**Background**

A state purchasing office is tendering for a portable CNC plasma cutter that can also cut with an oxy-fuel torch. It will go to public works depots, harbour workshops and trade schools, which now cut flat steel shapes by hand. Each site has its own cutting table and moves machines between sites by truck. About 800 machines a year are expected. It is a middle-priced product.

**Goals**

- Cut any flat shape from a file within 2000 x 4000 mm, without moving the plate.
- Position at 8000 mm/min and repeat within 0.3 mm.
- Carry a machine torch with a 32 to 38 mm barrel, plus 3 kg of leads and fittings at the torch.
- Raise the torch by at least 90 mm, and hold the plasma torch's height over warped plate automatically.
- One press of a stop button halts all movement, the arc and the gas. Nothing restarts by itself.

**Constraints**

- The machine may be fixed only along one long edge of the table, with M10 bolts, level with the cutting bed. Trucks load from the other long side.
- Wherever the machine stands along the plate, at least 1.6 m of the cutting width can be cleared for a crane.
- Up to 2.8 m of floor behind the fixing edge may be used.
- Complete with its mounts it weighs at most 160 kg. Taken down, no piece is longer than 3.5 m or heavier than 50 kg.
- Supply: 230 V single phase, 220 W for the machine without its plasma source; oxygen at 7 bar, propane at 1 bar.
- It works among grinding dust, sparks and spatter.
- Wearing parts are catalogue items, changed with hand tools.

# The design

## What reaching over the plate costs

The machine stands on one side and works up to two metres into the plate. I estimate 15 kg for the reaching beam and 8 kg for the head, and add the 3 kg payload. At full reach the tilting moment about the rail's middle is 9.81 x (15 x 1.08 + 8 x 2.44 + 3 x 2.45) = about 420 N m. This load case sizes the guides.

| Layout | Result |
|---|---|
| Gantry on two rails | The second rail blocks the loading side. In the same section it adds about 59 kg to 137 kg. |
| Fixed arm, head running along it | The arm always lies across the plate, so the crane never gets 1.6 m. |
| **Beam sliding through a carriage on one rail** | Drawn in, it leaves 1.84 m clear. Its tail needs floor behind. |

The third layout wins. The cross motor also stays on the carriage.

## A rail that fits the truck

A 4000 mm travel and rollers 424 mm apart need 4424 mm of rail, so I take 4500. One piece would break the 3.5 m limit, so it parts into 3000 and 1500. Two dowels line up the joint, fishplates tie it, and a bracket stands under it.

The rail is an aluminium extrusion, 266 wide and 85 high, of about 10.4 kg/m, or 47 kg in all. The same section in steel would weigh about 136 kg and break the mass limit.

Profiled guide rails would need long machined seats. I use hardened 10 mm rods, laid into open seats whose lips are rolled down, and sealed grooved rollers. One row on each axis sits on eccentric bushes that take out the play.

## Rollers under 420 N m

**Carriage.** The beam sits near the rear rollers, so I let that pair take the whole moment. Over rods 263 mm apart this gives 1605 N, plus about 180 N of weight, since most of the beam's rests on this pair: 1785 N along the roller's axis, or 2520 N on a 45-degree groove flank. The 39 mm roller is rated at 200 kg (1960 N), which is too little. The rear pair is therefore a 42 mm double-row roller with a static rating of 7.7 kN.

**Beam.** Single corner rollers would carry up to 1420 N. Twins at the two loaded corners bring this to about 800 N each below and 680 N above, if they share evenly. If only the inner twins carry, the upper sees about 1600 N and the lower 1860 N, against 1960: too close on estimated masses. How they share must be measured; if unevenly, one larger roller must replace each pair, since two of 42 mm don't fit on centres 41 mm apart.

## Drives

Without a gearbox, a 200-step motor on a 14 mm pinion radius moves 0.44 mm per full step, which is coarser than the repeatability asked for. A 5:1 planetary gearhead makes it 0.088 mm.

| Axis | Needed | Given |
|---|---|---|
| Travel, 53 kg | 53 N at 1 m/s², plus drag | 0.7 N m x 5 x 0.95 / 0.014 = 237 N at 455 rpm; rated 230 N |
| Cross, 26 kg | 26 N at 1 m/s², plus drag | as travel |
| Lift, 5 kg | 49 N | 0.12 N m x 2π / 0.003 x 0.39 = 98 N; rated 95 N |

Each long-axis motor stands on a seat that swings about a point on the rack's pitch line, so the driving force does not turn it. A spring of about 58 N, on a lever of 115 to 45, presses the teeth together with about 150 N. At the 400 N peak they part with 400 x tan 20° = 146 N.

At rated force the gearhead's shaft carries 275 N, 28.9 mm from its flange: 7.9 N m, against 500 N at 20 mm, or 10 N m.

A rack-driven lift would drop the torch when power goes. A Tr12x3 screw with a 5.2-degree lead angle holds it. The torch hangs on two 12 mm rods in four ball bushings. With rods of 325 mm its carrier would rise to 1 mm below the lifter box and crush fingers. They are 349 mm long and leave 25 mm, room for the folds of a bellows round each rod, which keeps hands out. The bellows are of silicone-coated glass cloth, against spatter.

## Gas, leads and the stop

Fuel and oxygen inlets have different threads. Cutting oxygen passes a solenoid valve. Torch lead, hoses and wires run in a 40 mm trough behind the beam, with a lined clip at each end, and then trail on the floor. This saves a drag chain.

The stop buttons' closed contacts feed the lift controller and all relay coils. Opening them removes power from the three drives, the arc start and the cutting oxygen valve. Only the start button restores it.

## Pieces at 800 machines a year

| Pieces | Material | Process and what it asks |
|---|---|---|
| Rail lengths | 6063-T6 | Extruded; slots and screw ports come with the section |
| Beam | 6061-T6 | Extruded; thin walls, thick only at rods and screws |
| Guide and lift rods | hardened shaft steel | Cut to length, ends chamfered |
| Racks | C45 | Square bar, toothed; ends lie in a tooth gap |
| Pinions | 16MnCr5 | Hobbed, case hardened, bore ground |
| Base plate, upright, shelf, head plate | 6061-T6 | Laser cut flat; upright and shelf get one milled edge |
| Motor seats, slider, lifter blocks, clamps | 6061-T6 | Milled, bores that must agree in one set-up |
| Roller bushes | 11SMnPb30 | Turned from hexagon bar |
| Housing sides | DC01, 1.5 mm | Pressed, for the rounded rim |
| Housing skins, hatch | DC01, 1.5 mm | Laser cut; skins rolled and welded to the sides |
| Trough, shields, fishplates | 304 | Laser cut, folded where needed; no paint to burn |
| Gas block | brass C360 | Drilled from bar, degreased |
| Brackets | S235 | Sawn and laser cut, welded |

Motors, drivers, supplies, controllers, rollers, bearings, lead screw, bellows, valves and torches are bought.

## Building and servicing

1. Roll in the rods, join the rails on their dowels, bolt them to the brackets, and fit fishplates and racks.
2. Fit upright, shelf and rollers to the base plate, and run it on from the rail's end.
3. Lower the travel motor into mesh, then draw up its spring. Fit the electrics tray and housing.
4. Slide the beam through, and fit its motor and its second end stop.
5. Set the beam's eccentrics through the open rear wall, then close it.
6. Bolt on the lifter, gas block and torches, and lay the leads.

A hatch opens on fuses, drivers and travel motor. A hood lifts off the cross motor.

## Check against the brief

Four changes are not yet in the model that follows, and hold up its release: valves for fuel and heating oxygen, bumpers further apart, a lower peak force on the long axes, and wearing parts that all come from a catalogue and can be changed with hand tools.

| Target | Verdict |
|---|---|
| 2000 x 4000 mm | Missed by the kerf at full size: the torch's middle travels exactly this far, up to first touch of the bumpers, but must run half a kerf outside the outline. The bumpers must move apart by kerf, lead-in and tolerance |
| 8000 mm/min | Met by calculation: even at the lower current asked for below, about 178 N against 53 N leaves 125 N for drag |
| 0.3 mm | To be tested; step 0.088 and gearhead play 0.04 at the rack |
| Barrel 32 to 38 mm | Met, the clamp closes from 38 to 31 |
| 3 kg payload | To be tested; drives carry it by calculation, and rollers too if the beam's twins share, but the rear rollers' ratings, the far one's bolt, bent by about 51 N m, and the 2 mm of metal over the lifted guide rod are to be confirmed |
| Lift 90 mm | Met, 105 |
| Automatic plasma height | To be tested |
| Stop | Missed in part: the heating flame burns on until its hand valves are closed, and the long axes have no brake, so how far they coast is to be tested; at full speed the 53 kg hold about 0.5 J, which 10 N of drag would use up in 5 cm. Fuel and heating oxygen each need a normally closed valve, fed through the stop buttons and reopened by a button of their own, since the start button would let out unlit gas. Their place at the crowded gas block, their relay and wiring, and the roller loads with 0.8 kg more at the head have still to be worked out |
| M10 edge fixing | Met, twelve 11 mm holes in feet at bed level |
| Crane width 1.6 m | Met, 1.84 |
| Floor 2.8 m | Met, about 2.5 with hanging leads |
| 160 kg | Met on the estimate of 137; two more valves of 0.4 kg each are small beside the 23 left |
| 3.5 m, 50 kg | Met, 3.02 m and about 38 kg |
| 220 W | To be tested; the supplies can deliver 225 W, but the loads take less: 55 W at 24 V, 12 W for the two new valves, and for each drive at rated force 33 W of work and, I estimate, 21 W of heat. That makes 175 W, or about 206 W from the mains at 85 % efficiency |
| Gas pressures | Met for the oxygen valve, rated at 14 bar; block and joints to be leak tested |
| Dust and spatter | To be tested; rollers and bushings sealed, lift rods under bellows below their box, guide rods and racks open |
| Catalogue wearing parts, hand tools | Missed in part: rollers are catalogue items and unbolt, but bushings and bearings are pressed in, the long guide rods are rolled into their seats, and racks and pinions are our own. Racks and pinions must come from a catalogue, in lengths that part where the rails do, and bushings and bearings must be of kinds that slide into their seats. The usual sliding bushing, 21 by 30 mm, fills the lifter's 30 mm end blocks and leaves no shoulder to hold it, so rack joints and end blocks have to be laid out anew; whether worn rods may be changed together with their rails is a question to the buyer |
| Middle price | Not costed; the cost at 800 a year has to be worked out before release |

These weak spots remain:

- **Sag.** I estimate 3 to 6 mm in the beam, and about 5 mm each in carriage and rail. The height controller corrects this for plasma; the operator does so for the flame.
- **No position feedback.** The long axes run open loop without home switches, so the start point is set by hand.
- **Shaft at peak force.** At 400 N the gearhead's shaft sees 12.3 N m, above its 10. The drivers' current must be lowered until the force peaks at 310 N.
- **Mesh at peak force.** The spring's margin is only a few newtons. At 310 N it would be 37.
- **Leads.** They lie on the floor, where people walk. A setting-up plan has still to be drawn up. It must fence off the floor behind the rail, which the beam's tail sweeps too, to all but the operator. It must also put gas and plasma source at the rail's end behind the console, so that the leads lie beyond the carriage from where the operator stands.

design.py (build123d, millimetres) builds the pieces and their assembly, and ends with product, the parts list, where each made piece names the folder of its shop programs. Its other words: bodies: what moves as one, the first standing still; joins: how the copies of a body hold; joints: a tree, each at 0 in the pose drawn; stops: copies that meet at the end of a range; couples: gears, screws, belts and cables; followers: pushed along until they touch; springs: their two ends; cables: drawn only; order: each copy with the way it comes from, and how far; show: about six seconds of the product at work; stands: false if it is held, hung or bolted down; mounted: what a wall, door or bench holds; yearly: how many are made in a year; spec: the ratings, loads, sizes and flows of such a product; drives: what moves each axis; tools: tool points with their payload. Part 1 of 4:

FILE: design.py
"""Portable cantilever CNC plasma and oxy-fuel cutter, working area 2000 x 4000.

A carriage travels along one rail (x), a beam slides through the carriage (y),
and a lifter at the beam's head raises the torch (z). The floor is the cutting bed.
"""
from dataclasses import dataclass
from functools import cache
from math import acos, atan2, cos, degrees, hypot, pi, radians, sqrt, tan

from build123d import *


UP, DOWN = (0, 0, 1), (0, 0, -1)
AHEAD, BACK = (1, 0, 0), (-1, 0, 0)  # along the rail
FAR, NEAR = (0, 1, 0), (0, -1, 0)  # along the beam; the torch is on the near side
ON_BASE = (Align.CENTER, Align.CENTER, Align.MIN)
UNDER_TOP = (Align.CENTER, Align.CENTER, Align.MAX)

# ---------------------------------------------------------------- fasteners
PITCH = {3: 0.5, 4: 0.7, 5: 0.8, 6: 1, 8: 1.25}
CLEARANCE = {3: 3.4, 4: 4.5, 5: 5.5, 6: 6.6, 8: 9}
COUNTERBORE = {4: 8, 5: 10, 6: 11}
CAP_HEAD = {3: 5.5, 4: 7, 5: 8.5, 6: 10, 8: 13}  # ISO 4762
BUTTON_HEAD = {3: 5.7, 4: 7.6, 5: 9.5, 6: 10.5}  # ISO 7380
HEX_KEY = {3: 2.5, 4: 3, 5: 4, 6: 5, 8: 6}
WASHER_T = 1.6  # ISO 7089, M6 and M8
CLINCH_HOLE, STUD_D, STUD_L = 5.4, 4, 10  # self-clinching nut and stud, M4
DRILL_POINT = 118
LEAD_IN, PRESS_FIT, REAM_STOCK = 0.4, 0.01, 0.2
DOWEL_SLOT_RUN, DOWEL_SLOT_PLAY = 1, 0.02  # the second dowel of a pair stands in a slot, so much longer and wider than itself
EDGE_BREAK = 0.2  # brushed onto the open cut edges of pieces that are too large for the tumbler
SHEET = 1.5
BEND_R = 1.5
SHEET_PLAY = 0.3  # between a folded or welded cover and what it slips over

# ---------------------------------------------------------------- guides and gearing, shared by both long axes
ROD_D, ROD_LIP = 10, 1.5  # the seat's lips reach past the rod's middle and are rolled tight
SEAT_OPEN, LIP_RIDGE, ROD_BEVEL = 10.2, (1.2, 0.6), 0.3  # as extruded a seat is open, with a ridge on each lip, and the rod is laid in from the side
ROLLER_D, ROLLER_ROOT, ROLLER_W, ROLLER_BORE, ROLLER_RING = 39, 34, 16, 12, 18
ROLLER_REACH, ROLLER_ARCH = (ROLLER_ROOT + ROD_D) / 2, 0.6
COLLAR_AF, COLLAR_T, BUSH_D, BUSH_L, BUSH_BORE, ECCENTRIC = 17, 7, 11.98, 15.5, 8.2, 0.75
ROLLER_GAP = 4
ROLLER_WASHER = (8.4, 17, ROLLER_GAP)  # between the plate and the roller's inner ring
ROLLER_STAND, COLLAR_TOP = ROLLER_GAP + ROLLER_W / 2, ROLLER_GAP + ROLLER_W + COLLAR_T
REAR_ROLLER_D, REAR_ROLLER_REACH, REAR_ROLLER_W = 42, 24, 19  # LFR5301-10; the carriage's rear pair takes the beam's tilting moment, and is a size larger
REAR_ROLLER_GAP = ROLLER_STAND - REAR_ROLLER_W / 2
REAR_ROLLER_WASHER, REAR_COLLAR_TOP = (*ROLLER_WASHER[:2], REAR_ROLLER_GAP), REAR_ROLLER_GAP + REAR_ROLLER_W + COLLAR_T
MODULE, PRESSURE_ANGLE, BACKLASH = 1, 20, 0.1
TOOTH_PITCH = pi * MODULE
RACK_SIDE, RACK_SCREW_BACK = 12, 6
RAIL_RACK, BEAM_RACK = (441, 6, 255), (644, 9, 240)  # teeth, screws and their pitch
RAIL_RACK_L, BEAM_RACK_L = RAIL_RACK[0] * TOOTH_PITCH, BEAM_RACK[0] * TOOTH_PITCH
RACK_SHORT, RACK_HOLE = 0.2, 5  # at each end; with the wide holes it lets the maker set each joint in pitch, once
RACK_BACK = RACK_SIDE - MODULE  # pitch line to back
PINION_TEETH, PINION_HUB_D, PINION_HUB_L = 28, 23, 17
PINION_R = MODULE * PINION_TEETH / 2
PINION_SET_Z = RACK_SIDE + PINION_HUB_L / 2
STEPPER_SIDE, STEPPER_L, STEPPER_HOLES, STEPPER_PILOT = 57, 56, 47.14, 38.1  # NEMA 23
GEAR_RATIO, GEARHEAD_L, GEARHEAD_FLANGE, GEAR_SHAFT_D, GEAR_SHAFT_L = 5, 48, 5, 14, 35
KEY_W, KEY_L, KEY_OUT, KEYWAY_OUT, KEYWAY_R = 5, 25, 2, 2.3, 0.5  # DIN 6885 A 5 x 5
RACK_DROP = 17  # from the face that carries a drive down to the top of its rack
# The sprung motor seat; its x runs along the rack, its y toward it
SEAT_T, SEAT_HALF, SEAT_TAIL, SEAT_NOSE, SEAT_SWING, SEAT_SPARE = 5.85, 30, 57, 52, 3.5, 2
SEAT_PIVOT, SEAT_GUIDES, SHOULDER_D, SHOULDER_L, SEAT_SLOT = (-45, PINION_R), [(42, PINION_R), (41, -15)], 8, 6, 8.2
LUG_X, LUG_HALF, LUG_Y0, LUG_Y1, LUG_H, LUG_HOLE, SPRING_Z = 70, 9, 4, 12, 14, 8, 7.5
ANCHOR_L, ANCHOR_W, ANCHOR_Y, ANCHOR_SCREWS = 30, 12, 23, 10
SPRING_OUTER, SPRING_WIRE, SPRING_COILS, SPRING_FREE, SPRING_SCREW_L = 11, 1.4, 8, 36, 40
SPRING_FITTED = SPRING_SCREW_L - WASHER_T - (ANCHOR_Y - ANCHOR_W / 2 - LUG_Y0)
PINION_WAY = 38
BUMPER_D, BUMPER_L, BUMPER_SINK, STOP_D, STOP_WALL, STOP_L = 22, 30, 13, 20, 5.5, 56
STOP_GAP = (BUMPER_D + STOP_D) / 2

# ---------------------------------------------------------------- rail
RAIL_Z, RAIL_LONG, RAIL_SHORT = 180, 3000, 1500
RAIL_L = RAIL_LONG + RAIL_SHORT
RAIL_GAUGE, RAIL_DECK, RAIL_H, RAIL_ROD_Z, RAIL_WALL = 273, 65, 85, 78, 3.2
RAIL_ROD_Y = (RAIL_GAUGE - ROD_D) / 2
RAIL_HALF = RAIL_ROD_Y + ROD_LIP
RIB_Y, RIB_FOOT, LEDGE_Y, LEDGE_Z, LEDGE_T = 115, 68, 106, 71, 10
RAIL_WEB_Y, RAIL_PORT_Z, PORT_D, PORT_BOSS = 93, (9, 57), 5, 12
SIDE_SLOT_Z, SIDE_SLOT = 39, (6.5, 3, 13.5, 6)  # mouth, lip, width, depth; for M6
FOOT_SLOT_Y, FOOT_SLOT = 60, (8.5, 3, 17, 7)  # for M8
RAIL_RACK_X = [RAIL_LONG + k * RAIL_RACK_L for k in (-2, -1, 0)]  # two on the long rail, one on the short; they part where the rails part
JOINT_DOWEL_D, JOINT_DOWEL_L, JOINT_PLAY = 6, 30, 0.05  # in the upper ports; they line up the rails' joint
RAIL_PITCH_Y = RIB_Y - RACK_BACK
FISH_L, FISH_H, FISH_T, FISH_PITCH = 580, 40, 6, 95
FISH_X = [(k - 2.5) * FISH_PITCH for k in range(6)]
CAP_T = 2
TRAVEL = 4000
TRAVEL_START = (RAIL_L - TRAVEL) / 2
# The stands are the brackets of the cutting table, from the level of its bed upward
STAND_X = (80, RAIL_LONG, RAIL_L - 80)
CHANNEL_W, CHANNEL_H, CHANNEL_T, POST_Y, ARM_END, STAND_BOLT_X = 100, 50, 5, -190, 140, 32
BRACE_SIDE, BRACE_WALL, BRACE_Y, FOOT_T, FOOT_W, FOOT_Y = 40, 3, -130, 8, 160, (-260, -85)
BRACE_RISE = RAIL_Z - CHANNEL_T - FOOT_T

# ---------------------------------------------------------------- carriage; its origin is the middle of the base plate's top
CARRIAGE_X, BASE_T, WHEEL_X = 1305, 10, 212
CARRIAGE_Z = RAIL_Z + RAIL_ROD_Z + ROLLER_STAND + BASE_T
WHEEL_Y, REAR_WHEEL_Y = RAIL_ROD_Y + ROLLER_REACH, RAIL_ROD_Y + REAR_ROLLER_REACH
HOUSING_HALF, EDGE_R, SKIRT_Z, REAR_X, DECK_Z, REAR_R, NOTCH_R = 195, 8, -11, 264, 204, 32, 12
NOSE, NOSE_R, NOSE_START, SLOPE, CONSOLE_L, CONSOLE_T = (-231, 55), 70, -110, 42, 334, 80
SKIN_HALF = HOUSING_HALF - EDGE_R
SEAM_X, SEAM_R, SEAM_DEPTH = (-140, -44), 5, 0.4
WINDOW = [(147, 36), (238, 36), (238, 134), (198, 134), (198, 157), (147, 157)]
SKIRT_SCREW_X, SKIRT_STEP = [15 + k * 169 for k in (-1, 0, 1)], (-230, -3)
REAR_SCREW_Y, ACCESS_D = 140, 14
CLIP_SPOTS = [(-184, 34), (-131, 155), (42, 89), (217, 154)]
HOOD_X, HOOD_HALF, HOOD_H, HOOD_R = (112, 232), 38, 80, 15
HOOD_LUG, HOOD_LUG_T, HOOD_SCREW_Y, HOOD_SCREW_Z = (16, 24), 4, 26, 9
CNC_S, CNC_BEZEL, CNC_CUT, CNC_DEPTH, CNC_SCREWS = 115, (298, 198, 10), (272, 176), 60, (143, 93)
SCREEN_AT, SCREEN, USB_AT = (-43, 27), (154, 88), (-96, -68)
THC_S, THC_BEZEL, THC_CUT, THC_DEPTH, THC_SCREWS = 275, (220, 76, 3), (190, 60), 55, (103, 30)
FAN_AT, FAN_SIDE, FAN_T, FAN_HOLES, FAN_BORE, FILTER_T = (-30, 110), 80, 25, 71.5, 76, 8
HATCH_AT, HATCH_CUT, HATCH_LAP = (-18, 92), (286, 148), 14  # in the far side
STOP_BUTTON_AT, RELEASE_AT = (205, 125), (80, 125)  # on the deck
NOSE_STOP_AT, START_AT = (-220, 56), (-200, 112)  # in the far side, at the operator's left hand
STOP_HOLE, BUTTON_HOLE = 22.3, 16.2
# The rear wall opens almost whole; PANEL_Z is the height of the sockets, PANEL_MID lies above it
PANEL_Z, PANEL_MID, PANEL, PANEL_T, PANEL_CUT, PANEL_SCREWS = 30, 49, (370, 158), 3, (352, 132), (165, 73)
SOCKET_Y, INLET_Y, INLET_CUT, INLET_SCREWS = (-85, -55, -25), 62, (48, 28), 30
CORD_D, CORD_CLAMP_Y = 7, 150
BASE_FRONT, BASE_CORNER = -249, 20
BASE_HALF, BASE_REAR = HOUSING_HALF - SHEET - SHEET_PLAY, REAR_X - SHEET - SHEET_PLAY
EARTH_AT, DECK_EARTH_AT, HATCH_EARTH_AT, PANEL_EARTH_Y, BEAM_EARTH_Y = (110, 150), (110, 165), (90, 50), 115, 5
# Upright, shelf, tray and what stands on it
UPRIGHT_T, UPRIGHT_HALF, UPRIGHT_H, CROSS_WHEEL_Y, TWIN_WHEEL_Y = 12, 182, 182, 163, 122
UPRIGHT_SCREW_Y, UPRIGHT_DOWEL_Y, CABLE_SLOT, CABLE_SLOT_Z = (-142, -72, 72, 142), (-100, 100), (116, 22), 20
CABLE_SLOT_R, GROMMET_WALL, GROMMET_LIP = 6, 1.5, 2
SHELF_END, SHELF_Y, SHELF_SCREW_Y = 240, (-66, 94), (-50, 14, 78)
TRAY_X, TRAY_Y, TRAY_T, TRAY_H, TRAY_FOOT = (-204, 100), (-168, 38), 2, 16, 17
TRAY_SCREWS = [(x, y) for x in (TRAY_X[0] + 20, TRAY_X[1] - 20) for y in (TRAY_Y[0] - 11, TRAY_Y[1] + 11)]
SUPPLY_W, SUPPLY_H, SUPPLY_LUG, SUPPLY_LUG_T = 97, 30, 12, 2
SUPPLY_36, SUPPLY_36_L, SUPPLY_24, SUPPLY_24_L = (-118, -116), 159, (-148, -13), 99
DRIVER_SPOTS, DRIVER, DRIVER_SCREWS = [(37, -146), (37, -98)], (118, 34, 76), 56
BOARD_AT, BOARD, BOARD_T, STANDOFF_D, STANDOFF_L = (0, -14), (170, 90), 1.6, 4.2, 12
BOARD_SCREWS = [(x, y) for x in (-80, 0, 80) for y in (-40, 40)]
BOARD_PLUGS = {"24 V": (-64, 36), "controls": (-46, 36), "fan": (-28, 36), "stop": (-13, 36), "start": (13, 36), "lift": (28, 36), "release": (43, 36), "signals": (63, 36),
               "36 V": (-64, -36), "drivers": (-21, -36), "enable": (22, -36), "valve": (41, -36), "arc": (64, -36)}

# ---------------------------------------------------------------- beam; its origin is the middle of the head end
BEAM_X, BEAM_Y, BEAM_Z, BEAM_L = 173, -480, 96, 2600
BEAM_HALF, BEAM_ROD_X, BEAM_ROD_Z, BEAM_WALL = 20, -12, 50, 2
FLUTE_HALF, FLUTE_DEPTH, BEAD_Z, BEAD_DEPTH = 32, 4, (38, 44), 2
REBATE_X, BEAM_PORTS, BEAM_BOSS = -2, [(-9, 38), (-9, -38), (13.5, 0)], 11
BEAM_FLANGE_Z, RACK_PAD, TROUGH_PAD, BUMPER_PAD = 33, 8, 5, 8  # where the walls are thick
BEAM_PITCH_X, REBATE_Z = REBATE_X + RACK_BACK, BEAM_ROD_Z - RACK_SIDE
CROSS, CROSS_IN = 2000, 100  # the stroke, and what is left of it inward
CROSS_START = -BEAM_Y - CROSS_IN  # the place on the beam that faces the pinion when it is drawn in
BEAM_RACK_Y = CROSS_START + (CROSS - BEAM_RACK_L) / 2
BEAM_BUMPER_Y, BEAM_BUMPER_Z = (CROSS_START - STOP_GAP, CROSS_START + CROSS + STOP_GAP), -41
TROUGH_W, TROUGH_T, TROUGH_Z, TROUGH_LIP, TROUGH_START, TROUGH_SCREW_Z = 40, 0.8, (-26, 35), 24, 175, 29.5
TROUGH_L, TROUGH_SCREW_PITCH = 1200, 380  # two lengths, end to end
LEAD_CLIP_D, LEAD_CLIP_T, LEAD_CLIP_W, LEAD_CLIP_Z, LEAD_CLIP_Y = 42, 2.5, 15, -3.5, (160, BEAM_L - 9)
LEAD_CLIP_X = 44
TROUGH_Y = [TROUGH_START + k * TROUGH_L for k in (0, 1)]
TROUGH_SCREW_Y = [TROUGH_L / 2 + (k - 1.5) * TROUGH_SCREW_PITCH for k in range(4)]
HEAD_PLATE_T, HEAD_PLATE_Z, TAIL_PLATE_T = 10, (-54, 100), 3
UPRIGHT_FACE = BEAM_X + BEAM_ROD_X - ROLLER_STAND
SHELF_Z = BEAM_Z + BEAM_ROD_Z + RACK_DROP

# ---------------------------------------------------------------- lifter; its origin is the foot of the base's front face
LIFTER_DROP, LIFTER_HALF, LIFTER_DEPTH, LIFTER_H, LIFTER_BASE_T, LID_T = 64, 28, 78.5, 203, 10, 4
OVERRUN = 1.5  # from a limit switch's trip to the hard stop; 105 lie between the two trips
LIFT, LIFT_DOWN = 105 + 2 * OVERRUN, 28  # from stop to stop, and what is left of it downward
LIFT_ROD_D, LIFT_ROD_L, ROD_CHAMFER, LIFT_RODS = 12, 349, 0.8, [(-14, -35), (-14, -61)]
# What the cover hides
BLOCK_T, BLOCK_FLOOR, BLOCK_STEP_X, BUSHING_D, BUSHING_L = 30, 10, -2, 19, 28  # ball bushing KH1228
TOP_Z = LIFTER_H - BLOCK_T
SLIDER_H, SLIDER_Z = TOP_Z - BLOCK_T - LIFT, BLOCK_T + LIFT_DOWN
SLIDER_OUTLINE = [(-26, -73), (22, -73), (22, -43), (-5, -43), (-5, -31), (-12, -24), (-12, -14), (-26, -14)]
SCREW_AT, SCREW_D, SCREW_LEAD, NUT_D, NUT_L = (8, -58), 12, 3, 22, 20
BEARING_BORE, BEARING_D, BEARING_W = 8, 16, 5  # 688
GEARMOTOR_AT, GEARMOTOR_D, GEARMOTOR_L, GEARMOTOR_PILOT, GEARMOTOR_SCREWS = (8, -18), 32, 75, 16, 13
PULLEY_D, PULLEY_FLANGE, PULLEY_L, PULLEY_BORE, BELT_W, BELT_T = 12.2, 16, 16, 6, 6, 1.2  # GT2, 20 teeth
PULLEY_Z, PULLEY_SET_Z, SHAFT_FLAT = TOP_Z + BLOCK_FLOOR + 1, 12, 0.5
DOG_X, DOG_D, DOG_L, DOG_SUNK = -19, 6, 20, 7
SWITCH, SWITCH_SCREWS, PLUNGER_D, PLUNGER_RISE, PLUNGER_TRAVEL, SWITCH_TRIP = (13.3, 5.4, 10), 4.15, 2.4, 3.6, 3.3, 0.8
LIFTER_SOCKET_AT, WIRE_WAY_AT, VALVE_BUSH_AT, VALVE_BUSH_D, VALVE_LEAD_D = (17, -38), (20, -38), (-22, 192), 8, 4
BLOCK_SCREWS = [(-18, 14), (18, 14), (-17, TOP_Z + 14), (21, TOP_Z + 5)]
BLOCK_DOWELS, BLOCK_DOWEL_D, BLOCK_DOWEL_L = [(-22, 5), (22, 25), (-23, TOP_Z + 5), (1, TOP_Z + 5)], 4, 16
MOUNT_SCREWS = [(x, z) for x in (-16, 16) for z in (128, 152)]
LID_SCREWS = [(-20, 5), (20, 5), (-14, -14)]
COVER_FRONT_SCREWS = [(-7, 6), (16, 16), (-7, LIFTER_H - 6)]
COVER_SIDE_SCREWS = [(-1, 25), (-1, 170), (1, 170)]  # side, height
COVER_SEAM = -58  # on the side behind the valve shield
ROD_FOOT, ROD_FOOT_TOP, ROD_SUNK = (24, 48, 24), -105, 8  # fully raised, the foot stays 25 below the lifter, for the folds of the bellows
BELLOWS_BORE, BELLOWS_D = 13, 22
ROD_MID = (LIFT_RODS[0][0], (LIFT_RODS[0][1] + LIFT_RODS[1][1]) / 2)
TORCH_D, CLAMP_D, CLAMP_H, CLAMP_GAP, CLAMP_EAR, CLAMP_SCREW_Y, CLAMP_TAIL, CLAMP_NECK = 38, 48, 22, 3.5, 34, 28, 67, 20
SADDLE_EAR_T, CAP_EAR_T, TAIL_SEAT = 9, 7, 18
TORCH_TIP, TORCH_NOSE, TORCH_TOP, GUARD_L = -166, -60, 177, 120  # from the clamp's middle
TORCH_AT = (ROD_MID[0] - ROD_FOOT[0] / 2 - CLAMP_TAIL, ROD_MID[1], ROD_FOOT_TOP - ROD_FOOT[2] / 2)
SPATTER_X, SPATTER_Y, SPATTER_L, SPATTER_TILT, SPATTER_RIM, SPATTER_TAB = (-147, LIFTER_HALF), 30, 122, 11, 12, (-LIFTER_HALF, -16)
SPATTER_T, SPATTER_SCREWS = 2, [(-9, -8), (9, -8)]
SHIELD_X, SHIELD_T = LIFTER_HALF + SHEET, 2
SHIELD_FRONT, SHIELD_Z, SHIELD_SHELF = -209, (-9, 112), (70, LIFTER_BASE_T, -201)
SHIELD_WING = [(66, 112), (146, 38), (146, 4), (122, -9)]
SHIELD_SCREWS = [(5, 40), (5, 95), (-70, 14)]
PARK_AT, PARK_TILT, FLAME_TIP, FLAME_TOP = (-30, 14), -14, -85, 150
GAS_X, GAS_W, GAS_Y, GAS_H, GAS_OUTLETS, GAS_SCREWS = 50, 22, (-184, -70), 64, (-99, -130, -161), [(5, -114.5), (5, -178)]
GAS_TOP = SHIELD_Z[1] - SHIELD_T
FUEL_Z, OXYGEN_Z, PORT_THREAD, PORT_PITCH, PORT_DEPTH, GAS_BORE, GALLERY = -21, -53, 12, 1.25, 12, 8, 7
FUEL_THREAD, FUEL_PITCH = 14, 1.5  # no oxygen union fits the fuel inlet
SEAL_RING, FUEL_RING, FITTING_THREAD = (12.2, 16, 1.5), (14.2, 18, 1.5), 12  # copper, DIN 7603 A
VALVE_T, VALVE_HALF, VALVE_H, VALVE_SCREW_Y, VALVE_OUT_Z = 26, 18, 43, 12, -32
VALVE_SCREW_Z = (VALVE_OUT_Z + OXYGEN_Z) / 2


# ================================================================ features
@dataclass
class Holes:
    """Like holes: where they enter, the way they go in, and their full-diameter depth."""

    points: list
    along: tuple
    d: float
    depth: float
    through: bool = True
    pitch: float = 0  # tapped, to depth
    reamed: bool = False
    sink: tuple = ()  # counterbore: diameter, depth

    @property
    def core(self):
        if self.reamed:
            return round((self.d - REAM_STOCK) * 20) / 20  # drills come in steps of 0.05
        return round(self.d - self.pitch, 1) if self.pitch else self.d

    @property
    def drilled(self):
        return self.depth + (0 if self.through else 3 * self.pitch + self.reamed)


def tapped(size, points, along, depth, through=True, pitch=0):
    return Holes(points, along, size, depth, through, pitch or PITCH[size])


def clear(size, points, along, depth, sink=0):
    return Holes(points, along, CLEARANCE[size], depth, sink=(COUNTERBORE[size], sink) if sink else ())


def drill(*patterns):
    """Cuts the holes into the part that is being built."""
    for h in patterns:
        mouths = [Plane(p, z_dir=-Vector(h.along)).location for p in h.points]
        with Locations(*mouths):
            Cylinder(h.d / 2, h.depth, align=UNDER_TOP, mode=Mode.SUBTRACT)
            if h.sink:
                Cylinder(h.sink[0] / 2, h.sink[1], align=UNDER_TOP, mode=Mode.SUBTRACT)
            if h.reamed:
                Cone(h.d / 2, h.d / 2 + LEAD_IN, LEAD_IN, align=UNDER_TOP, mode=Mode.SUBTRACT)
            if not h.through:
                Cylinder(h.core / 2, h.drilled, align=UNDER_TOP, mode=Mode.SUBTRACT)
                with Locations((0, 0, -h.drilled)):
                    Cone(0, h.core / 2, h.core / 2 / tan(radians(DRILL_POINT / 2)), align=UNDER_TOP, mode=Mode.SUBTRACT)


@dataclass
class DowelSeats:
    """Where a piece takes two dowels: the first in a reamed hole, the second in a slot that points at it, so that their distance may scatter."""

    points: list
    along: tuple
    d: float
    depth: float

    @property
    def hole(self):
        return Holes(self.points[:1], self.along, self.d, self.depth, through=False, reamed=True)

    def slot(self, grow=0):
        first, second = map(Vector, self.points)
        with BuildSketch(Plane(second, first - second, self.along)) as mouth:
            SlotCenterToCenter(DOWEL_SLOT_RUN, self.d + DOWEL_SLOT_PLAY + 2 * grow)
        return mouth.sketch


def seat_dowels(seats):
    """Cuts hole and slot, with their lead-ins, into the part that is being built."""
    drill(seats.hole)
    extrude(seats.slot(), amount=seats.depth, mode=Mode.SUBTRACT)
    extrude(seats.slot(LEAD_IN), amount=LEAD_IN, taper=45, mode=Mode.SUBTRACT)


def block(xs, ys, zs, mode=Mode.ADD):
    """A box between the given faces."""
    with Locations([(sum(xs) / 2, sum(ys) / 2, sum(zs) / 2)]):
        Box(*(abs(b - a) for a, b in (xs, ys, zs)), mode=mode)


def disc(d, z0, z1, at=(0, 0), mode=Mode.ADD):
    """An upright round between two heights."""
    with Locations((*at, min(z0, z1))):
        Cylinder(d / 2, abs(z1 - z0), align=ON_BASE, mode=mode)


def hexagon(af, z0, z1, mode=Mode.ADD):
    with BuildSketch(Plane.XY.offset(z0)) as section:
        RegularPolygon(af / 2, 6, major_radius=False)
    extrude(section.sketch, amount=z1 - z0, mode=mode)


def turned(*profile):
    """Revolves (radius, height) corners about z."""
    with BuildSketch(Plane.XZ) as section:
        Polygon(*profile, align=None)
    revolve(section.sketch, Axis.Z)


def outline(corners, radius=0, plane=Plane.XY):
    """A face through the corners, rounded by one radius or by one for each."""
    with BuildSketch(plane) as face:
        with BuildLine():
            FilletPolyline(*corners, radius=radius, close=True) if radius else Polyline(*corners, close=True)
        make_face()
    return face.sketch


def folded(corners, radii, thickness, side, plane):
    """The section of a folded strip: one of its faces through the corners, the metal to that side."""
    with BuildSketch(plane) as section:
        with BuildLine():
            FilletPolyline(*corners, radius=radii)
            offset(amount=thickness, side=side)
        make_face()
    return section.sketch


def span(half):
    return -half, half


def corners(half_x, half_y, at=(0, 0)):
    return [(at[0] + i * half_x, at[1] + j * half_y) for i in (-1, 1) for j in (-1, 1)]


def level(points, z):
    return [(x, y, z) for x, y in points]


def across(y):
    """The plane for side views (x, z) at that y; it faces the near side."""
    return Plane.XZ.offset(-y)


def seen(frame, points):
    """Points of a frame, in the coordinates that the frame stands in."""
    return [tuple((frame * Pos(p)).position) for p in points]


def facing(frame, points, way):
    """Places at these points of a frame, with z pointing that way."""
    return [frame * Plane(p, z_dir=way).location for p in points]


def heads(frame, holes, above=0):
    """Places of the screws whose heads stand that far above the mouths of these holes."""
    out = -Vector(holes.along)
    return facing(frame, [Vector(p) + out * (above - (holes.sink[1] if holes.sink else 0)) for p in holes.points], out)


# ================================================================ standard parts
@cache
def make_cap_screw(size, length):
    with BuildPart() as screw:
        r, head, tip = size / 2, CAP_HEAD[size] / 2, size / 10
        turned((0, -length), (r - tip, -length), (r, tip - length), (r, 0), (head, 0), (head, size - tip), (head - tip, size), (0, size))
        hexagon(HEX_KEY[size], size * 0.45, size, Mode.SUBTRACT)
    return screw.part


@cache
def make_button_screw(size, length):
    with BuildPart() as screw:
        r, head, high, tip = size / 2, BUTTON_HEAD[size] / 2, 0.55 * size, size / 10
        with BuildSketch(Plane.XZ):
            with BuildLine():
                Polyline((r * 0.85, high), (0, high), (0, -length), (r - tip, -length), (r, tip - length), (r, 0), (head, 0), (head, high * 0.15))
                RadiusArc((head, high * 0.15), (r * 0.85, high), -size)
            make_face()
        revolve(axis=Axis.Z)
        hexagon(size * 0.62, high * 0.4, high, Mode.SUBTRACT)
    return screw.part


@cache
def make_hex_bolt(length):
    """ISO 4017, M8."""
    with BuildPart() as bolt:
        turned((0, -length), (3.4, -length), (4, 0.6 - length), (4, 0), (0, 0))
        hexagon(13, 0, 5.3)
    return bolt.part


@cache
def make_set_screw(size, length):
    with BuildPart() as screw:
        turned((0, -length), (size * 0.38, -length), (size / 2, size * 0.12 - length), (size / 2, 0), (0, 0))
        hexagon(size / 2, -size / 2, 0, Mode.SUBTRACT)
    return screw.part


@cache
def make_shoulder_screw(d, length):
    """ISO 7379; the shoulder stands on z = 0."""
    size, thread_l, head, high, key = {6: (5, 9.5, 10, 4.5, 3), 8: (6, 9, 13, 5.5, 4)}[d]
    with BuildPart() as screw:
        disc(size, -thread_l, 0)
        disc(d - 0.03, 0, length)
        disc(head, length, length + high)
        hexagon(key, length + 2, length + high, Mode.SUBTRACT)
    return screw.part


@cache
def make_ring(bore, outside, height):
    """Washers, standoffs, ball bushings and bearing rings."""
    with BuildPart() as ring:
        disc(outside, 0, height)
        disc(bore, 0, height, mode=Mode.SUBTRACT)
    return ring.part


@cache
def make_dowel(d, length):
    with BuildPart() as pin:
        disc(d, 0, length)
        chamfer(pin.edges().filter_by(GeomType.CIRCLE), 0.6)
    return pin.part


def make_clinch_nut():
    with BuildPart() as nut:
        turned((2, -0.9), (CLINCH_HOLE / 2, -0.9), (CLINCH_HOLE / 2, 0), (3.95, 0), (3.95, 2), (2, 2))
    return nut.part


def make_clinch_stud():
    """Its head lies flush with the outside of the sheet."""
    with BuildPart() as stud:
        r = STUD_D / 2
        turned((0, 0), (r, 0), (r, STUD_L - 0.5), (r - 0.45, STUD_L), (0, STUD_L))
    return stud.part


def make_nut(size, af, height):
    with BuildPart() as nut:
        hexagon(af, 0, height)
        disc(size, 0, height, mode=Mode.SUBTRACT)
    return nut.part


def make_panel_nut(thread):
    return make_nut(thread, thread + 4, 3)


def make_slot_nut(size, slot):
    with BuildPart() as nut:
        block(span(10), span(slot[2] / 2 - 0.4), (0.8 - slot[3], 0))
        disc(size, -slot[3], 0, mode=Mode.SUBTRACT)
    return nut.part


def make_bumper():
    with BuildPart() as bumper:
        disc(BUMPER_D, 0, BUMPER_L)
        fillet(bumper.edges().sort_by(Axis.Z)[-1], 2)
        drill(clear(6, [(0, 0, BUMPER_L)], DOWN, BUMPER_L, BUMPER_SINK))
    return bumper.part


# ================================================================ guides, racks and drives
def make_guide_rod(length):
    with BuildPart() as rod:
        with BuildSketch(Plane.YZ):
            Circle(ROD_D / 2)
        extrude(amount=length)
        chamfer(rod.edges().filter_by(GeomType.CIRCLE), ROD_BEVEL)
    return rod.part


def rod_seat(rolled):
    """Cuts a rod's seat at the current places, open toward +x: as the lips are rolled down on the rod, or as extruded."""
    if rolled:
        Circle(ROD_D / 2, mode=Mode.SUBTRACT)
        return
    with Locations((ROD_LIP, 0)):
        Rectangle(2 * LIP_RIDGE[1], SEAT_OPEN + 2 * LIP_RIDGE[0])
    with Locations(((SEAT_OPEN - ROD_D) / 2 + ROD_D / 2, 0)):
        SlotCenterToCenter(ROD_D, SEAT_OPEN, mode=Mode.SUBTRACT)


def make_roller_tyre(d, reach, width):
    """The outer ring of a sealed track roller; its groove is a pointed arch, which touches the rod on both flanks."""
    with BuildSketch() as groove:
        for side, mode in ((-1, Mode.ADD), (1, Mode.INTERSECT)):
            with Locations(Vector(reach, width / 2) + Vector(ROLLER_ARCH, 0).rotate(Axis.Z, side * 45)):
                Circle(ROD_D / 2 + ROLLER_ARCH, mode=mode)
    with BuildPart() as tyre:
        with BuildSketch(Plane.XZ):
            with Locations(((ROLLER_RING + 0.04) / 2, width / 2)):
                Rectangle((d - ROLLER_RING - 0.04) / 2, width - 1, align=(Align.MIN, Align.CENTER))
            add(groove.sketch, mode=Mode.SUBTRACT)
        revolve(axis=Axis.Z)
    return tyre.part


def bush_bore(throw):
    return Holes([(throw, 0, 0)], UP, BUSH_BORE, COLLAR_T + BUSH_L)


def roller_bush(throw):
    """Carries a roller on an M8 bolt. Its collar lies outside the roller, where a ring spanner or socket turns the eccentric one until the play is gone."""
    with BuildPart() as bush:
        disc(BUSH_D, 0, COLLAR_T + BUSH_L)
        chamfer(bush.edges().sort_by(Axis.Z)[-1], LEAD_IN)
        hexagon(COLLAR_AF, 0, COLLAR_T)
        drill(bush_bore(throw))
    return bush.part


def make_concentric_bush():
    return roller_bush(0)


def make_eccentric_bush():
    return roller_bush(ECCENTRIC)


def rack_screws(teeth, screws, pitch):
    return [teeth * TOOTH_PITCH / 2 + (k - (screws - 1) / 2) * pitch for k in range(screws)]


def rack_holes(kind):
    return Holes([(x, RACK_SCREW_BACK, RACK_SIDE) for x in rack_screws(*kind)], DOWN, RACK_HOLE, RACK_SIDE)


def rack(kind):
    """The pitch line is x and the teeth point to -y; both ends lie in a gap, so lengths join in pitch."""
    lean, half = tan(radians(PRESSURE_ANGLE)), TOOTH_PITCH / 4
    root, tip, end = 1.25 * MODULE, -MODULE, kind[0] * TOOTH_PITCH - RACK_SHORT
    flanks = [((k + 0.5) * TOOTH_PITCH + side * (half + y * lean), y) for k in range(kind[0]) for side, y in ((-1, root), (-1, tip), (1, tip), (1, root))]
    with BuildPart() as bar:
        with BuildSketch():
            Polygon((RACK_SHORT, root), *flanks, (end, root), (end, RACK_BACK), (RACK_SHORT, RACK_BACK), align=None)
        extrude(amount=RACK_SIDE)
        drill(rack_holes(kind))
    return bar.part


def make_rack():
    return rack(RAIL_RACK)


def make_beam_rack():
    return rack(BEAM_RACK)


PINION_SET = tapped(4, [(0, PINION_HUB_D / 2, PINION_SET_Z)], NEAR, (PINION_HUB_D - GEAR_SHAFT_D) / 2 + 1)


def keyway_section():
    with BuildSketch() as keyway:
        RectangleRounded(GEAR_SHAFT_D / 2 + KEYWAY_OUT, KEY_W, KEYWAY_R, align=(Align.MIN, Align.CENTER))
    return keyway.sketch


def make_pinion():
    """The shaft runs through its whole length; the key drives it, and a set screw keeps it from sliding."""
    base, tip, root = PINION_R * cos(radians(PRESSURE_ANGLE)), PINION_R + MODULE, PINION_R - 1.25 * MODULE
    involute = lambda r: degrees(tan(acos(base / r)) - acos(base / r))
    half = lambda r: degrees((TOOTH_PITCH / 2 - BACKLASH) / (2 * PINION_R)) + involute(PINION_R) - involute(max(r, base))
    polar = lambda r, a: Vector(r, 0).rotate(Axis.Z, a)
    radii, step = [base + (tip - base) * (k / 4) ** 2 for k in range(5)], 360 / PINION_TEETH
    with BuildPart() as pinion:
        with BuildSketch():
            with BuildLine():
                for a in (k * step for k in range(PINION_TEETH)):
                    for side in (-1, 1):
                        Line(polar(root, a + side * half(root)), polar(base, a + side * half(base)))
                        Spline(*(polar(r, a + side * half(r)) for r in radii))
                    ThreePointArc(polar(tip, a - half(tip)), polar(tip, a), polar(tip, a + half(tip)))
                    ThreePointArc(polar(root, a + half(root)), polar(root, a + step / 2), polar(root, a + step - half(root)))
            make_face()
        extrude(amount=RACK_SIDE)
        disc(PINION_HUB_D, RACK_SIDE, RACK_SIDE + PINION_HUB_L)
        drill(Holes([(0, 0, RACK_SIDE + PINION_HUB_L)], DOWN, GEAR_SHAFT_D, RACK_SIDE + PINION_HUB_L, reamed=True), PINION_SET)
        extrude(keyway_section(), amount=RACK_SIDE + PINION_HUB_L, mode=Mode.SUBTRACT)
    return pinion.part


STEPPER_SCREWS = corners(STEPPER_HOLES / 2, STEPPER_HOLES / 2)


def relieved_square(z0, z1):
    """The motor's section; its corners leave the way to the flange's screws free."""
    with BuildSketch(Plane.XY.offset(z0)) as section:
        Rectangle(STEPPER_SIDE, STEPPER_SIDE)
        with Locations(*corners(STEPPER_SIDE / 2, STEPPER_SIDE / 2)):
            RectangleRounded(21, 21, 5, mode=Mode.SUBTRACT)
    extrude(section.sketch, amount=z1 - z0)


def make_gearhead():
    """Its face is z = 0; its own two bearings carry the pinion."""
    with BuildPart() as gearhead:
        with BuildSketch():
            RectangleRounded(STEPPER_SIDE, STEPPER_SIDE, 4)
        extrude(amount=GEARHEAD_FLANGE)
        disc(STEPPER_SIDE - 6, 0, GEARHEAD_L)
        relieved_square(GEARHEAD_L - 12, GEARHEAD_L)
        disc(STEPPER_PILOT, -2, 0)
        disc(GEAR_SHAFT_D + 0.06, -2, GEARHEAD_L / 2, mode=Mode.SUBTRACT)
        drill(Holes(level(STEPPER_SCREWS, 0), UP, 5.2, GEARHEAD_FLANGE))
    return gearhead.part


MOTOR_TOP = GEARHEAD_L + STEPPER_L


def make_stepper():
    """Stands on its gearhead; the lead leaves the rear cap toward +y."""
    with BuildPart() as motor:
        relieved_square(GEARHEAD_L, MOTOR_TOP)
        block(span(7), (STEPPER_SIDE / 2, STEPPER_SIDE / 2 + 4), (MOTOR_TOP - 16, MOTOR_TOP - 4))
    return motor.part


def make_gearhead_shaft():
    """With its key."""
    with BuildPart() as shaft:
        disc(GEAR_SHAFT_D - 0.01, -GEAR_SHAFT_L, GEARHEAD_L / 2 - 0.1)
        chamfer(shaft.edges().sort_by(Axis.Z)[0], 0.5)
        with BuildSketch(Plane.YZ):
            with Locations((0, 2.5 + KEY_L / 2 - GEAR_SHAFT_L)):
                SlotOverall(KEY_L, KEY_W - 0.02, rotation=90)
        extrude(amount=GEAR_SHAFT_D / 2 + KEY_OUT)
        chamfer(shaft.faces().sort_by(Axis.X)[-1].edges(), 0.3)
    return shaft.part


SEAT_HOLES = [tapped(5, level(STEPPER_SCREWS, SEAT_T), DOWN, SEAT_T), Holes([(*SEAT_PIVOT, SEAT_T)], DOWN, SHOULDER_D, SEAT_T, reamed=True)]
SEAT_LUG_HOLE = Holes([(LUG_X, LUG_Y0, SPRING_Z)], FAR, LUG_HOLE, LUG_Y1 - LUG_Y0)
SEAT_BORE = STEPPER_PILOT + 0.1


def make_motor_seat():
    """Swings about a point of the pitch line, held flat by three shoulder screws with 0.15 of play. Its spring holds the teeth in mesh with 150 N,
    against the 146 N that part them at peak force; the slots let the pinion follow the rack 1.5 further."""
    with BuildPart() as seat:
        end, tail = LUG_X + LUG_HALF, STEPPER_SIDE / 2 + 3
        plan = [(-SEAT_TAIL, -4), (-tail, -SEAT_HALF), (tail, -SEAT_HALF), (SEAT_NOSE, 4 - SEAT_HALF), (SEAT_NOSE, LUG_Y0), (end, LUG_Y0), (end, LUG_Y1), (SEAT_NOSE, LUG_Y1), (SEAT_NOSE, SEAT_HALF), (-SEAT_TAIL, SEAT_HALF)]
        extrude(outline(plan, [6, 6, 6, 6, 5, 2, 2, 5, 6, 6]), amount=LUG_H, dir=UP)
        block((-SEAT_TAIL, LUG_X - LUG_HALF), span(SEAT_HALF), (SEAT_T, LUG_H), Mode.SUBTRACT)
        disc(SEAT_BORE, 0, SEAT_T, mode=Mode.SUBTRACT)
        with BuildSketch():
            for x, y in ((x - SEAT_PIVOT[0], y - SEAT_PIVOT[1]) for x, y in SEAT_GUIDES):
                SlotArc(CenterArc(SEAT_PIVOT, hypot(x, y), degrees(atan2(y, x)) - SEAT_SPARE, SEAT_SWING + SEAT_SPARE, mode=Mode.PRIVATE), SEAT_SLOT)
        extrude(amount=SEAT_T, mode=Mode.SUBTRACT)
        drill(*SEAT_HOLES, SEAT_LUG_HOLE)
    return seat.part


ANCHOR_HOLES = clear(4, [(x, 0, LUG_H) for x in span(ANCHOR_SCREWS)], DOWN, LUG_H)
ANCHOR_THREAD = tapped(5, [(0, -ANCHOR_W / 2, SPRING_Z)], FAR, ANCHOR_W)


def make_spring_anchor():
    with BuildPart() as anchor:
        with BuildSketch():
            Rectangle(ANCHOR_L, ANCHOR_W)
        extrude(amount=LUG_H)
        drill(ANCHOR_HOLES, ANCHOR_THREAD)
    return anchor.part


def make_seat_spring():
    return make_ring(SPRING_OUTER - 2 * SPRING_WIRE, SPRING_OUTER, SPRING_FITTED)


def make_stop_sleeve():
    return make_ring(STOP_D - 2 * STOP_WALL, STOP_D, STOP_L)


def drive_holes(frame):
    """The tapped holes for a seat's three shoulder screws and for its spring anchor."""
    return [tapped(6, seen(frame, level([SEAT_PIVOT, *SEAT_GUIDES], 0)), DOWN, BASE_T),
            tapped(4, seen(frame, [(LUG_X + x, ANCHOR_Y, 0) for x in span(ANCHOR_SCREWS)]), DOWN, BASE_T)]


# ================================================================ rail and stands
def t_slot(slot, mode):
    """A slot that opens toward -y at the current place, or (added) the wall round it."""
    mouth, lip, width, depth = slot
    if mode == Mode.ADD:
        Rectangle(width + 2 * RAIL_WALL, lip + depth + RAIL_WALL, align=(Align.CENTER, Align.MIN))
    else:
        Rectangle(mouth, lip, align=(Align.CENTER, Align.MIN), mode=mode)
        with Locations((0, lip)):
            Rectangle(width, depth, align=(Align.CENTER, Align.MIN), mode=mode)


RAIL_HALF_OUTLINE = [(RAIL_HALF, 0), (RAIL_HALF, RAIL_H), (RIB_Y, RAIL_H), (RIB_Y, LEDGE_Z), (LEDGE_Y, LEDGE_Z), (LEDGE_Y, RAIL_DECK)]
RAIL_OUTLINE = RAIL_HALF_OUTLINE + [(-y, z) for y, z in reversed(RAIL_HALF_OUTLINE)]
RAIL_PORTS = [(y, z) for y in span(RAIL_WEB_Y) for z in RAIL_PORT_Z]


@cache
def rail_section(rolled=True):
    """Four cells, two ribs with the rod seats and a ledge for the rack, four T-slots and four screw ports."""
    w, inner = RAIL_WALL, RAIL_HALF - RAIL_WALL
    cells = [[(w / 2, w), (RAIL_WEB_Y - w / 2, w), (RAIL_WEB_Y - w / 2, RAIL_DECK - w), (w / 2, RAIL_DECK - w)],
             [(RAIL_WEB_Y + w / 2, w), (inner, w), (inner, RIB_FOOT), (RIB_Y + w, RIB_FOOT), (RIB_Y + w, LEDGE_Z - LEDGE_T), (RAIL_WEB_Y + w / 2, LEDGE_Z - LEDGE_T)]]
    slots = [(SIDE_SLOT, [Location((side * RAIL_HALF, SIDE_SLOT_Z), side * 90) for side in (-1, 1)]), (FOOT_SLOT, [(y, 0) for y in span(FOOT_SLOT_Y)])]
    with BuildSketch(Plane.YZ) as section:
        add(outline(RAIL_OUTLINE, 1))
        for cell in cells:
            for side in (-1, 1):
                add(outline([(side * y, z) for y, z in cell], 1.5), mode=Mode.SUBTRACT)
        for slot, places in slots:
            with Locations(*places):
                t_slot(slot, Mode.ADD)
                t_slot(slot, Mode.SUBTRACT)
        with Locations(*RAIL_PORTS):
            Circle(PORT_BOSS / 2 + 0.5)
            Circle(PORT_D / 2, mode=Mode.SUBTRACT)
        with Locations(Location((RAIL_ROD_Y, RAIL_ROD_Z), 0), Location((-RAIL_ROD_Y, RAIL_ROD_Z), 180)):
            rod_seat(rolled)
    return section.sketch


JOINT_PORTS = [(y, RAIL_PORT_Z[1]) for y in span(RAIL_WEB_Y)]


def rail_holes(start, length):
    """The rack's screws that fall on this length, the ports at its free end, and the dowels of the joint: tight in the long rail, free in the short."""
    xs = [x - start for first in RAIL_RACK_X for s in rack_screws(*RAIL_RACK) if start < (x := first + s) < start + length]
    end, joint, inward, fit = (length, 0, BACK, JOINT_PLAY) if start else (0, length, AHEAD, -2 * PRESS_FIT)
    return [tapped(4, [(x, RAIL_PITCH_Y + RACK_SCREW_BACK, LEDGE_Z) for x in xs], DOWN, LEDGE_T), tapped(6, [(end, y, z) for y, z in RAIL_PORTS], inward, 16, through=False),
            Holes([(joint, y, z) for y, z in JOINT_PORTS], tuple(-Vector(inward)), JOINT_DOWEL_D + fit, JOINT_DOWEL_L / 2 + 1, reamed=True)]


def rail(start, length, rolled=True):
    with BuildPart() as profile:
        extrude(rail_section(rolled), amount=length, dir=AHEAD)
        drill(*rail_holes(start, length))
    return profile.part


def make_long_rail():
    return rail(0, RAIL_LONG)


def make_short_rail():
    return rail(RAIL_LONG, RAIL_SHORT)


def make_end_cap():
    with BuildPart() as cap:
        extrude(outline(RAIL_OUTLINE, 1, Plane.YZ), amount=CAP_T, dir=BACK)
        drill(clear(6, [(0, y, z) for y, z in RAIL_PORTS], BACK, CAP_T))
    return cap.part


def make_fishplate():
    with BuildPart() as plate:
        with BuildSketch():
            RectangleRounded(FISH_L, FISH_H, 3)
        extrude(amount=FISH_T)
        drill(clear(6, [(x, 0, 0) for x in FISH_X], UP, FISH_T))
    return plate.part


def channel(plane):
    """Its back lies on the plane's x, its flanges point along the plane's y."""
    with BuildSketch(plane) as section:
        Rectangle(CHANNEL_W, CHANNEL_H, align=(Align.CENTER, Align.MIN))
        with Locations((0, CHANNEL_T)):
            Rectangle(CHANNEL_W - 2 * CHANNEL_T, CHANNEL_H, align=(Align.CENTER, Align.MIN), mode=Mode.SUBTRACT)
    return section.sketch


ARM_L, POST_L = ARM_END - POST_Y, RAIL_Z - FOOT_T
ARM_HOLES = clear(8, [(x, 0, y - POST_Y) for x, y in corners(STAND_BOLT_X, FOOT_SLOT_Y)], FAR, CHANNEL_T)


def make_stand_arm():
    with BuildPart() as arm:
        extrude(channel(Plane.XY), amount=ARM_L)
        chamfer(arm.faces().sort_by(Axis.Z)[-1].edges(), EDGE_BREAK)
        drill(ARM_HOLES)
    return arm.part


def make_stand_post():
    with BuildPart() as post:
        extrude(channel(Plane.XY), amount=POST_L)
    return post.part


BRACE_L = BRACE_RISE * sqrt(2)

def make_stand_brace():
    """Box tube along z, mitred at 45 degrees at both ends."""
    with BuildPart() as brace:
        with BuildSketch(Plane.XY.offset(-BRACE_SIDE)):
            RectangleRounded(BRACE_SIDE, BRACE_SIDE, 2 * BRACE_WALL)
            RectangleRounded(BRACE_SIDE - 2 * BRACE_WALL, BRACE_SIDE - 2 * BRACE_WALL, BRACE_WALL, mode=Mode.SUBTRACT)
        extrude(amount=BRACE_L + 2 * BRACE_SIDE)
        split(bisect_by=Plane((0, 0, 0), z_dir=(0, -1, 1)), keep=Keep.TOP)
        split(bisect_by=Plane((0, 0, BRACE_L), z_dir=(0, -1, 1)), keep=Keep.BOTTOM)
    return brace.part


def make_stand_foot():
    with BuildPart() as foot:
        with BuildSketch():
            with Locations((0, sum(FOOT_Y) / 2)):
                RectangleRounded(FOOT_W, FOOT_Y[1] - FOOT_Y[0], 8)
                with GridLocations(FOOT_W - 32, FOOT_Y[1] - FOOT_Y[0] - 32, 2, 2):
                    Circle(5.5, mode=Mode.SUBTRACT)  # M10 into the table
        extrude(amount=FOOT_T)
    return foot.part


# ================================================================ carriage frame
TRAVEL_DRIVE = Pos(0, RAIL_PITCH_Y - PINION_R, 0)
CROSS_DRIVE = Pos(BEAM_X + BEAM_PITCH_X + PINION_R, 0, SHELF_Z) * Rot(0, 0, 90)
# A roller's frame stands on its plate with z along the bolt. The far row and the lower row are eccentric.
# The beam, run out with its payload, presses on the lower near and the upper far corner: each has a twin, on the same kind of bush as its row.
CROSS_WHEEL_Z = BEAM_ROD_Z + ROLLER_REACH
CROSS_WHEELS = [(y, z) for z in span(-CROSS_WHEEL_Z) for y in span(CROSS_WHEEL_Y)] + [(TWIN_WHEEL_Y, CROSS_WHEEL_Z), (-TWIN_WHEEL_Y, -CROSS_WHEEL_Z)]
TRAVEL_ROLLERS = [Plane((x, side * y, -BASE_T), AHEAD, DOWN).location for side in (-1, 1) for x, y in zip(span(WHEEL_X), (WHEEL_Y, REAR_WHEEL_Y))]
REAR_PAIR = [k for k, at in enumerate(TRAVEL_ROLLERS) if at.position.X > 0]
CROSS_ROLLERS = [Plane((UPRIGHT_FACE, y, BEAM_Z + z), FAR, AHEAD).location for y, z in CROSS_WHEELS]
TRAVEL_THROWS, CROSS_THROWS = [0, 0] + 2 * [ECCENTRIC], [ECCENTRIC if z < 0 else 0 for _, z in CROSS_WHEELS]
TRAVEL_BOLTS = [at * Pos(throw, 0, 0) for at, throw in zip(TRAVEL_ROLLERS, TRAVEL_THROWS)]
CROSS_BOLTS = [at * Pos(throw, 0, 0) for at, throw in zip(CROSS_ROLLERS, CROSS_THROWS)]
TRAVEL_STOP, CROSS_STOP = (0, RAIL_HALF + 22), (BEAM_X + BEAM_HALF + 14, 0)
UPRIGHT_X = UPRIGHT_FACE - UPRIGHT_T / 2
UPRIGHT_SCREWS = clear(6, [(UPRIGHT_X, y, -BASE_T) for y in UPRIGHT_SCREW_Y], UP, BASE_T)
BASE_HOLES = [tapped(8, level([(at.position.X, at.position.Y) for at in TRAVEL_BOLTS] + [TRAVEL_STOP, CROSS_STOP], 0), DOWN, BASE_T),
              *drive_holes(TRAVEL_DRIVE),
              tapped(4, level(TRAY_SCREWS + [EARTH_AT], 0), DOWN, BASE_T),
              clear(6, [(UPRIGHT_X, y, 0) for y in UPRIGHT_SCREW_Y], DOWN, BASE_T),
              Holes([(UPRIGHT_X, y, 0) for y in UPRIGHT_DOWEL_Y], DOWN, 6 - 2 * PRESS_FIT, BASE_T, reamed=True)]
# Screwed to both sides and to the rear edge, the housing stiffens the base plate between upright and rear rollers.
SKIRT_THREADS = [*[tapped(4, [(x, side * BASE_HALF, -BASE_T / 2) for x in SKIRT_SCREW_X], (0, -side, 0), 10, through=False) for side in (-1, 1)],
                 tapped(4, [(BASE_REAR, y, -BASE_T / 2) for y in span(REAR_SCREW_Y)], BACK, 10, through=False)]


def make_base_plate():
    with BuildPart() as base:
        half = [(BASE_FRONT, BASE_HALF - BASE_CORNER), (BASE_FRONT + BASE_CORNER, BASE_HALF), (BASE_REAR, BASE_HALF)]
        extrude(outline(half + [(x, -y) for x, y in reversed(half)], 8), amount=BASE_T, dir=DOWN)
        disc(PINION_WAY, -BASE_T, 0, tuple(TRAVEL_DRIVE.position)[:2], Mode.SUBTRACT)
        drill(*BASE_HOLES, *SKIRT_THREADS)
    return base.part


SHELF_SCREWS = clear(5, [(UPRIGHT_FACE - UPRIGHT_T, y, SHELF_Z - BASE_T / 2) for y in SHELF_SCREW_Y], AHEAD, UPRIGHT_T)
UPRIGHT_HOLES = [tapped(8, [(UPRIGHT_FACE - UPRIGHT_T, at.position.Y, at.position.Z) for at in CROSS_BOLTS], AHEAD, UPRIGHT_T), SHELF_SCREWS]
UPRIGHT_EDGE_HOLES = tapped(6, [(UPRIGHT_X, y, 0) for y in UPRIGHT_SCREW_Y], UP, 17, through=False)
UPRIGHT_DOWEL_SEATS = DowelSeats([(UPRIGHT_X, y, 0) for y in UPRIGHT_DOWEL_Y], UP, 6, 11)


def make_upright():
    """Carries the six rollers of the beam, and stands on its milled edge; the slot passes the leads to the socket panel."""
    with BuildPart() as upright:
        with BuildSketch(Plane.YZ.offset(UPRIGHT_FACE - UPRIGHT_T)) as face:
            Rectangle(2 * UPRIGHT_HALF, UPRIGHT_H, align=(Align.CENTER, Align.MIN))
            fillet(face.vertices().group_by(Axis.Y)[-1], 3)
            with Locations((0, CABLE_SLOT_Z)):
                RectangleRounded(*CABLE_SLOT, CABLE_SLOT_R, mode=Mode.SUBTRACT)
        extrude(amount=UPRIGHT_T)
        drill(*UPRIGHT_HOLES, UPRIGHT_EDGE_HOLES)
        seat_dowels(UPRIGHT_DOWEL_SEATS)
    return upright.part


def make_grommet():
    """Lines the upright's slot, with its lip on z = 0."""
    with BuildPart() as grommet:
        for grow, amount, mode in ((GROMMET_LIP, -GROMMET_LIP, Mode.ADD), (2 * PRESS_FIT, UPRIGHT_T, Mode.ADD), (-GROMMET_WALL, UPRIGHT_T, Mode.SUBTRACT)):
            with BuildSketch():
                RectangleRounded(*(size + 2 * grow for size in CABLE_SLOT), CABLE_SLOT_R + grow)
            extrude(amount=amount, both=mode == Mode.SUBTRACT, mode=mode)
    return grommet.part


SHELF_HOLES = drive_holes(CROSS_DRIVE)
SHELF_EDGE_HOLES = tapped(5, [(UPRIGHT_FACE, y, SHELF_Z - BASE_T / 2) for y in SHELF_SCREW_Y], AHEAD, 15, through=False)


def make_motor_shelf():
    """Its milled edge butts on the upright, and holds the pinion square to the rack."""
    with BuildPart() as shelf:
        block((UPRIGHT_FACE, SHELF_END), SHELF_Y, (SHELF_Z - BASE_T, SHELF_Z))
        fillet(shelf.edges().filter_by(Axis.Z).group_by(Axis.X)[-1], 4)
        disc(PINION_WAY, SHELF_Z - BASE_T, SHELF_Z, tuple(CROSS_DRIVE.position)[:2], Mode.SUBTRACT)
        drill(*SHELF_HOLES, SHELF_EDGE_HOLES)
    return shelf.part


# ================================================================ housing
UPHILL, OUTWARD = Vector(1, 0).rotate(Axis.Z, SLOPE), Vector(0, 1).rotate(Axis.Z, SLOPE)
LOBE = Vector(NOSE) + OUTWARD * (NOSE_R - CONSOLE_T / 2) + UPHILL * CONSOLE_L
CONSOLE_FOOT = Vector(NOSE) + OUTWARD * NOSE_R
CONSOLE = Plane((CONSOLE_FOOT.X, 0, CONSOLE_FOOT.Y), NEAR, (OUTWARD.X, 0, OUTWARD.Y))
CHIN = Vector(1, 0).rotate(Axis.Z, NOSE_START)


def console_line(inset):
    """Round the nose, up the slope and round the top, that far inside the outer face."""
    nose, r, lobe_r = Vector(NOSE), NOSE_R - inset, CONSOLE_T / 2 - inset
    with BuildLine() as line:
        ThreePointArc(nose + CHIN * r, nose - Vector(r, 0), nose + OUTWARD * r)
        Line(nose + OUTWARD * r, LOBE + OUTWARD * lobe_r)
        ThreePointArc(LOBE + OUTWARD * lobe_r, LOBE + UPHILL * lobe_r, LOBE - OUTWARD * lobe_r)
    return line.line


def deck_line(inset, foot):
    """Back under the console, along the deck and down the rear to that height."""
    start = LOBE - OUTWARD * (CONSOLE_T / 2 - inset)
    notch = start - UPHILL * ((start.Y - DECK_Z + inset) / UPHILL.Y)
    with BuildLine() as line:
        FilletPolyline(start, notch, (REAR_X - inset, DECK_Z - inset), (REAR_X - inset, foot), radius=[NOTCH_R + inset, REAR_R - inset])
    return line.line


def side_form(side, inset, depth):
    """The smooth body that a side's outer (inset 0) or inner face lies on; it runs on below the skirt."""
    chin = Vector(NOSE) + CHIN * (NOSE_R - inset)
    toe = chin + CHIN.rotate(Axis.Z, 90) * 60
    with BuildPart() as form:
        with BuildSketch(across(side * (HOUSING_HALF - inset))):
            with BuildLine():
                add([console_line(inset), deck_line(inset, toe.Y)])
                Polyline((REAR_X - inset, toe.Y), toe, chin)
            make_face()
        extrude(amount=depth, dir=(0, -side, 0))
        fillet(form.faces().sort_by(Axis.Y)[-(side > 0)].edges(), EDGE_R - inset)
        seam = Plane((sum(SEAM_X) / 2, side * (HOUSING_HALF + SEAM_R - SEAM_DEPTH), DECK_Z))
        with BuildSketch(seam):
            SlotCenterToCenter(SEAM_X[1] - SEAM_X[0], 2 * (SEAM_R + inset))
            split(bisect_by=Plane.XZ)
        revolve(axis=Axis(seam.origin, AHEAD), mode=Mode.SUBTRACT)
    return form.part


WINDOW_R = 3
HATCH_OPENING = [(HATCH_AT[0] + i * HATCH_CUT[0] / 2, HATCH_AT[1] + j * HATCH_CUT[1] / 2) for i, j in ((-1, -1), (1, -1), (1, 1), (-1, 1))]
HATCH_SPOTS = [(HATCH_AT[0] + i * (HATCH_CUT[0] + HATCH_LAP) / 2, HATCH_AT[1] + j * (HATCH_CUT[1] + HATCH_LAP) / 2) for i in (-1, 0, 1) for j in (-1, 1)]


def side_holes(side):
    skirt = [(x, -BASE_T / 2) for x in SKIRT_SCREW_X]
    patterns = [(skirt, CLEARANCE[4] + 0.5), *([(CLIP_SPOTS, CLEARANCE[4])] if side < 0 else [(HATCH_SPOTS, CLINCH_HOLE), ([NOSE_STOP_AT], STOP_HOLE), ([START_AT], BUTTON_HOLE)])]
    return [Holes([(x, side * HOUSING_HALF, z) for x, z in spots], (0, -side, 0), d, SHEET) for spots, d in patterns]


def side_openings(side):
    return [WINDOW, HATCH_OPENING] if side > 0 else [WINDOW]
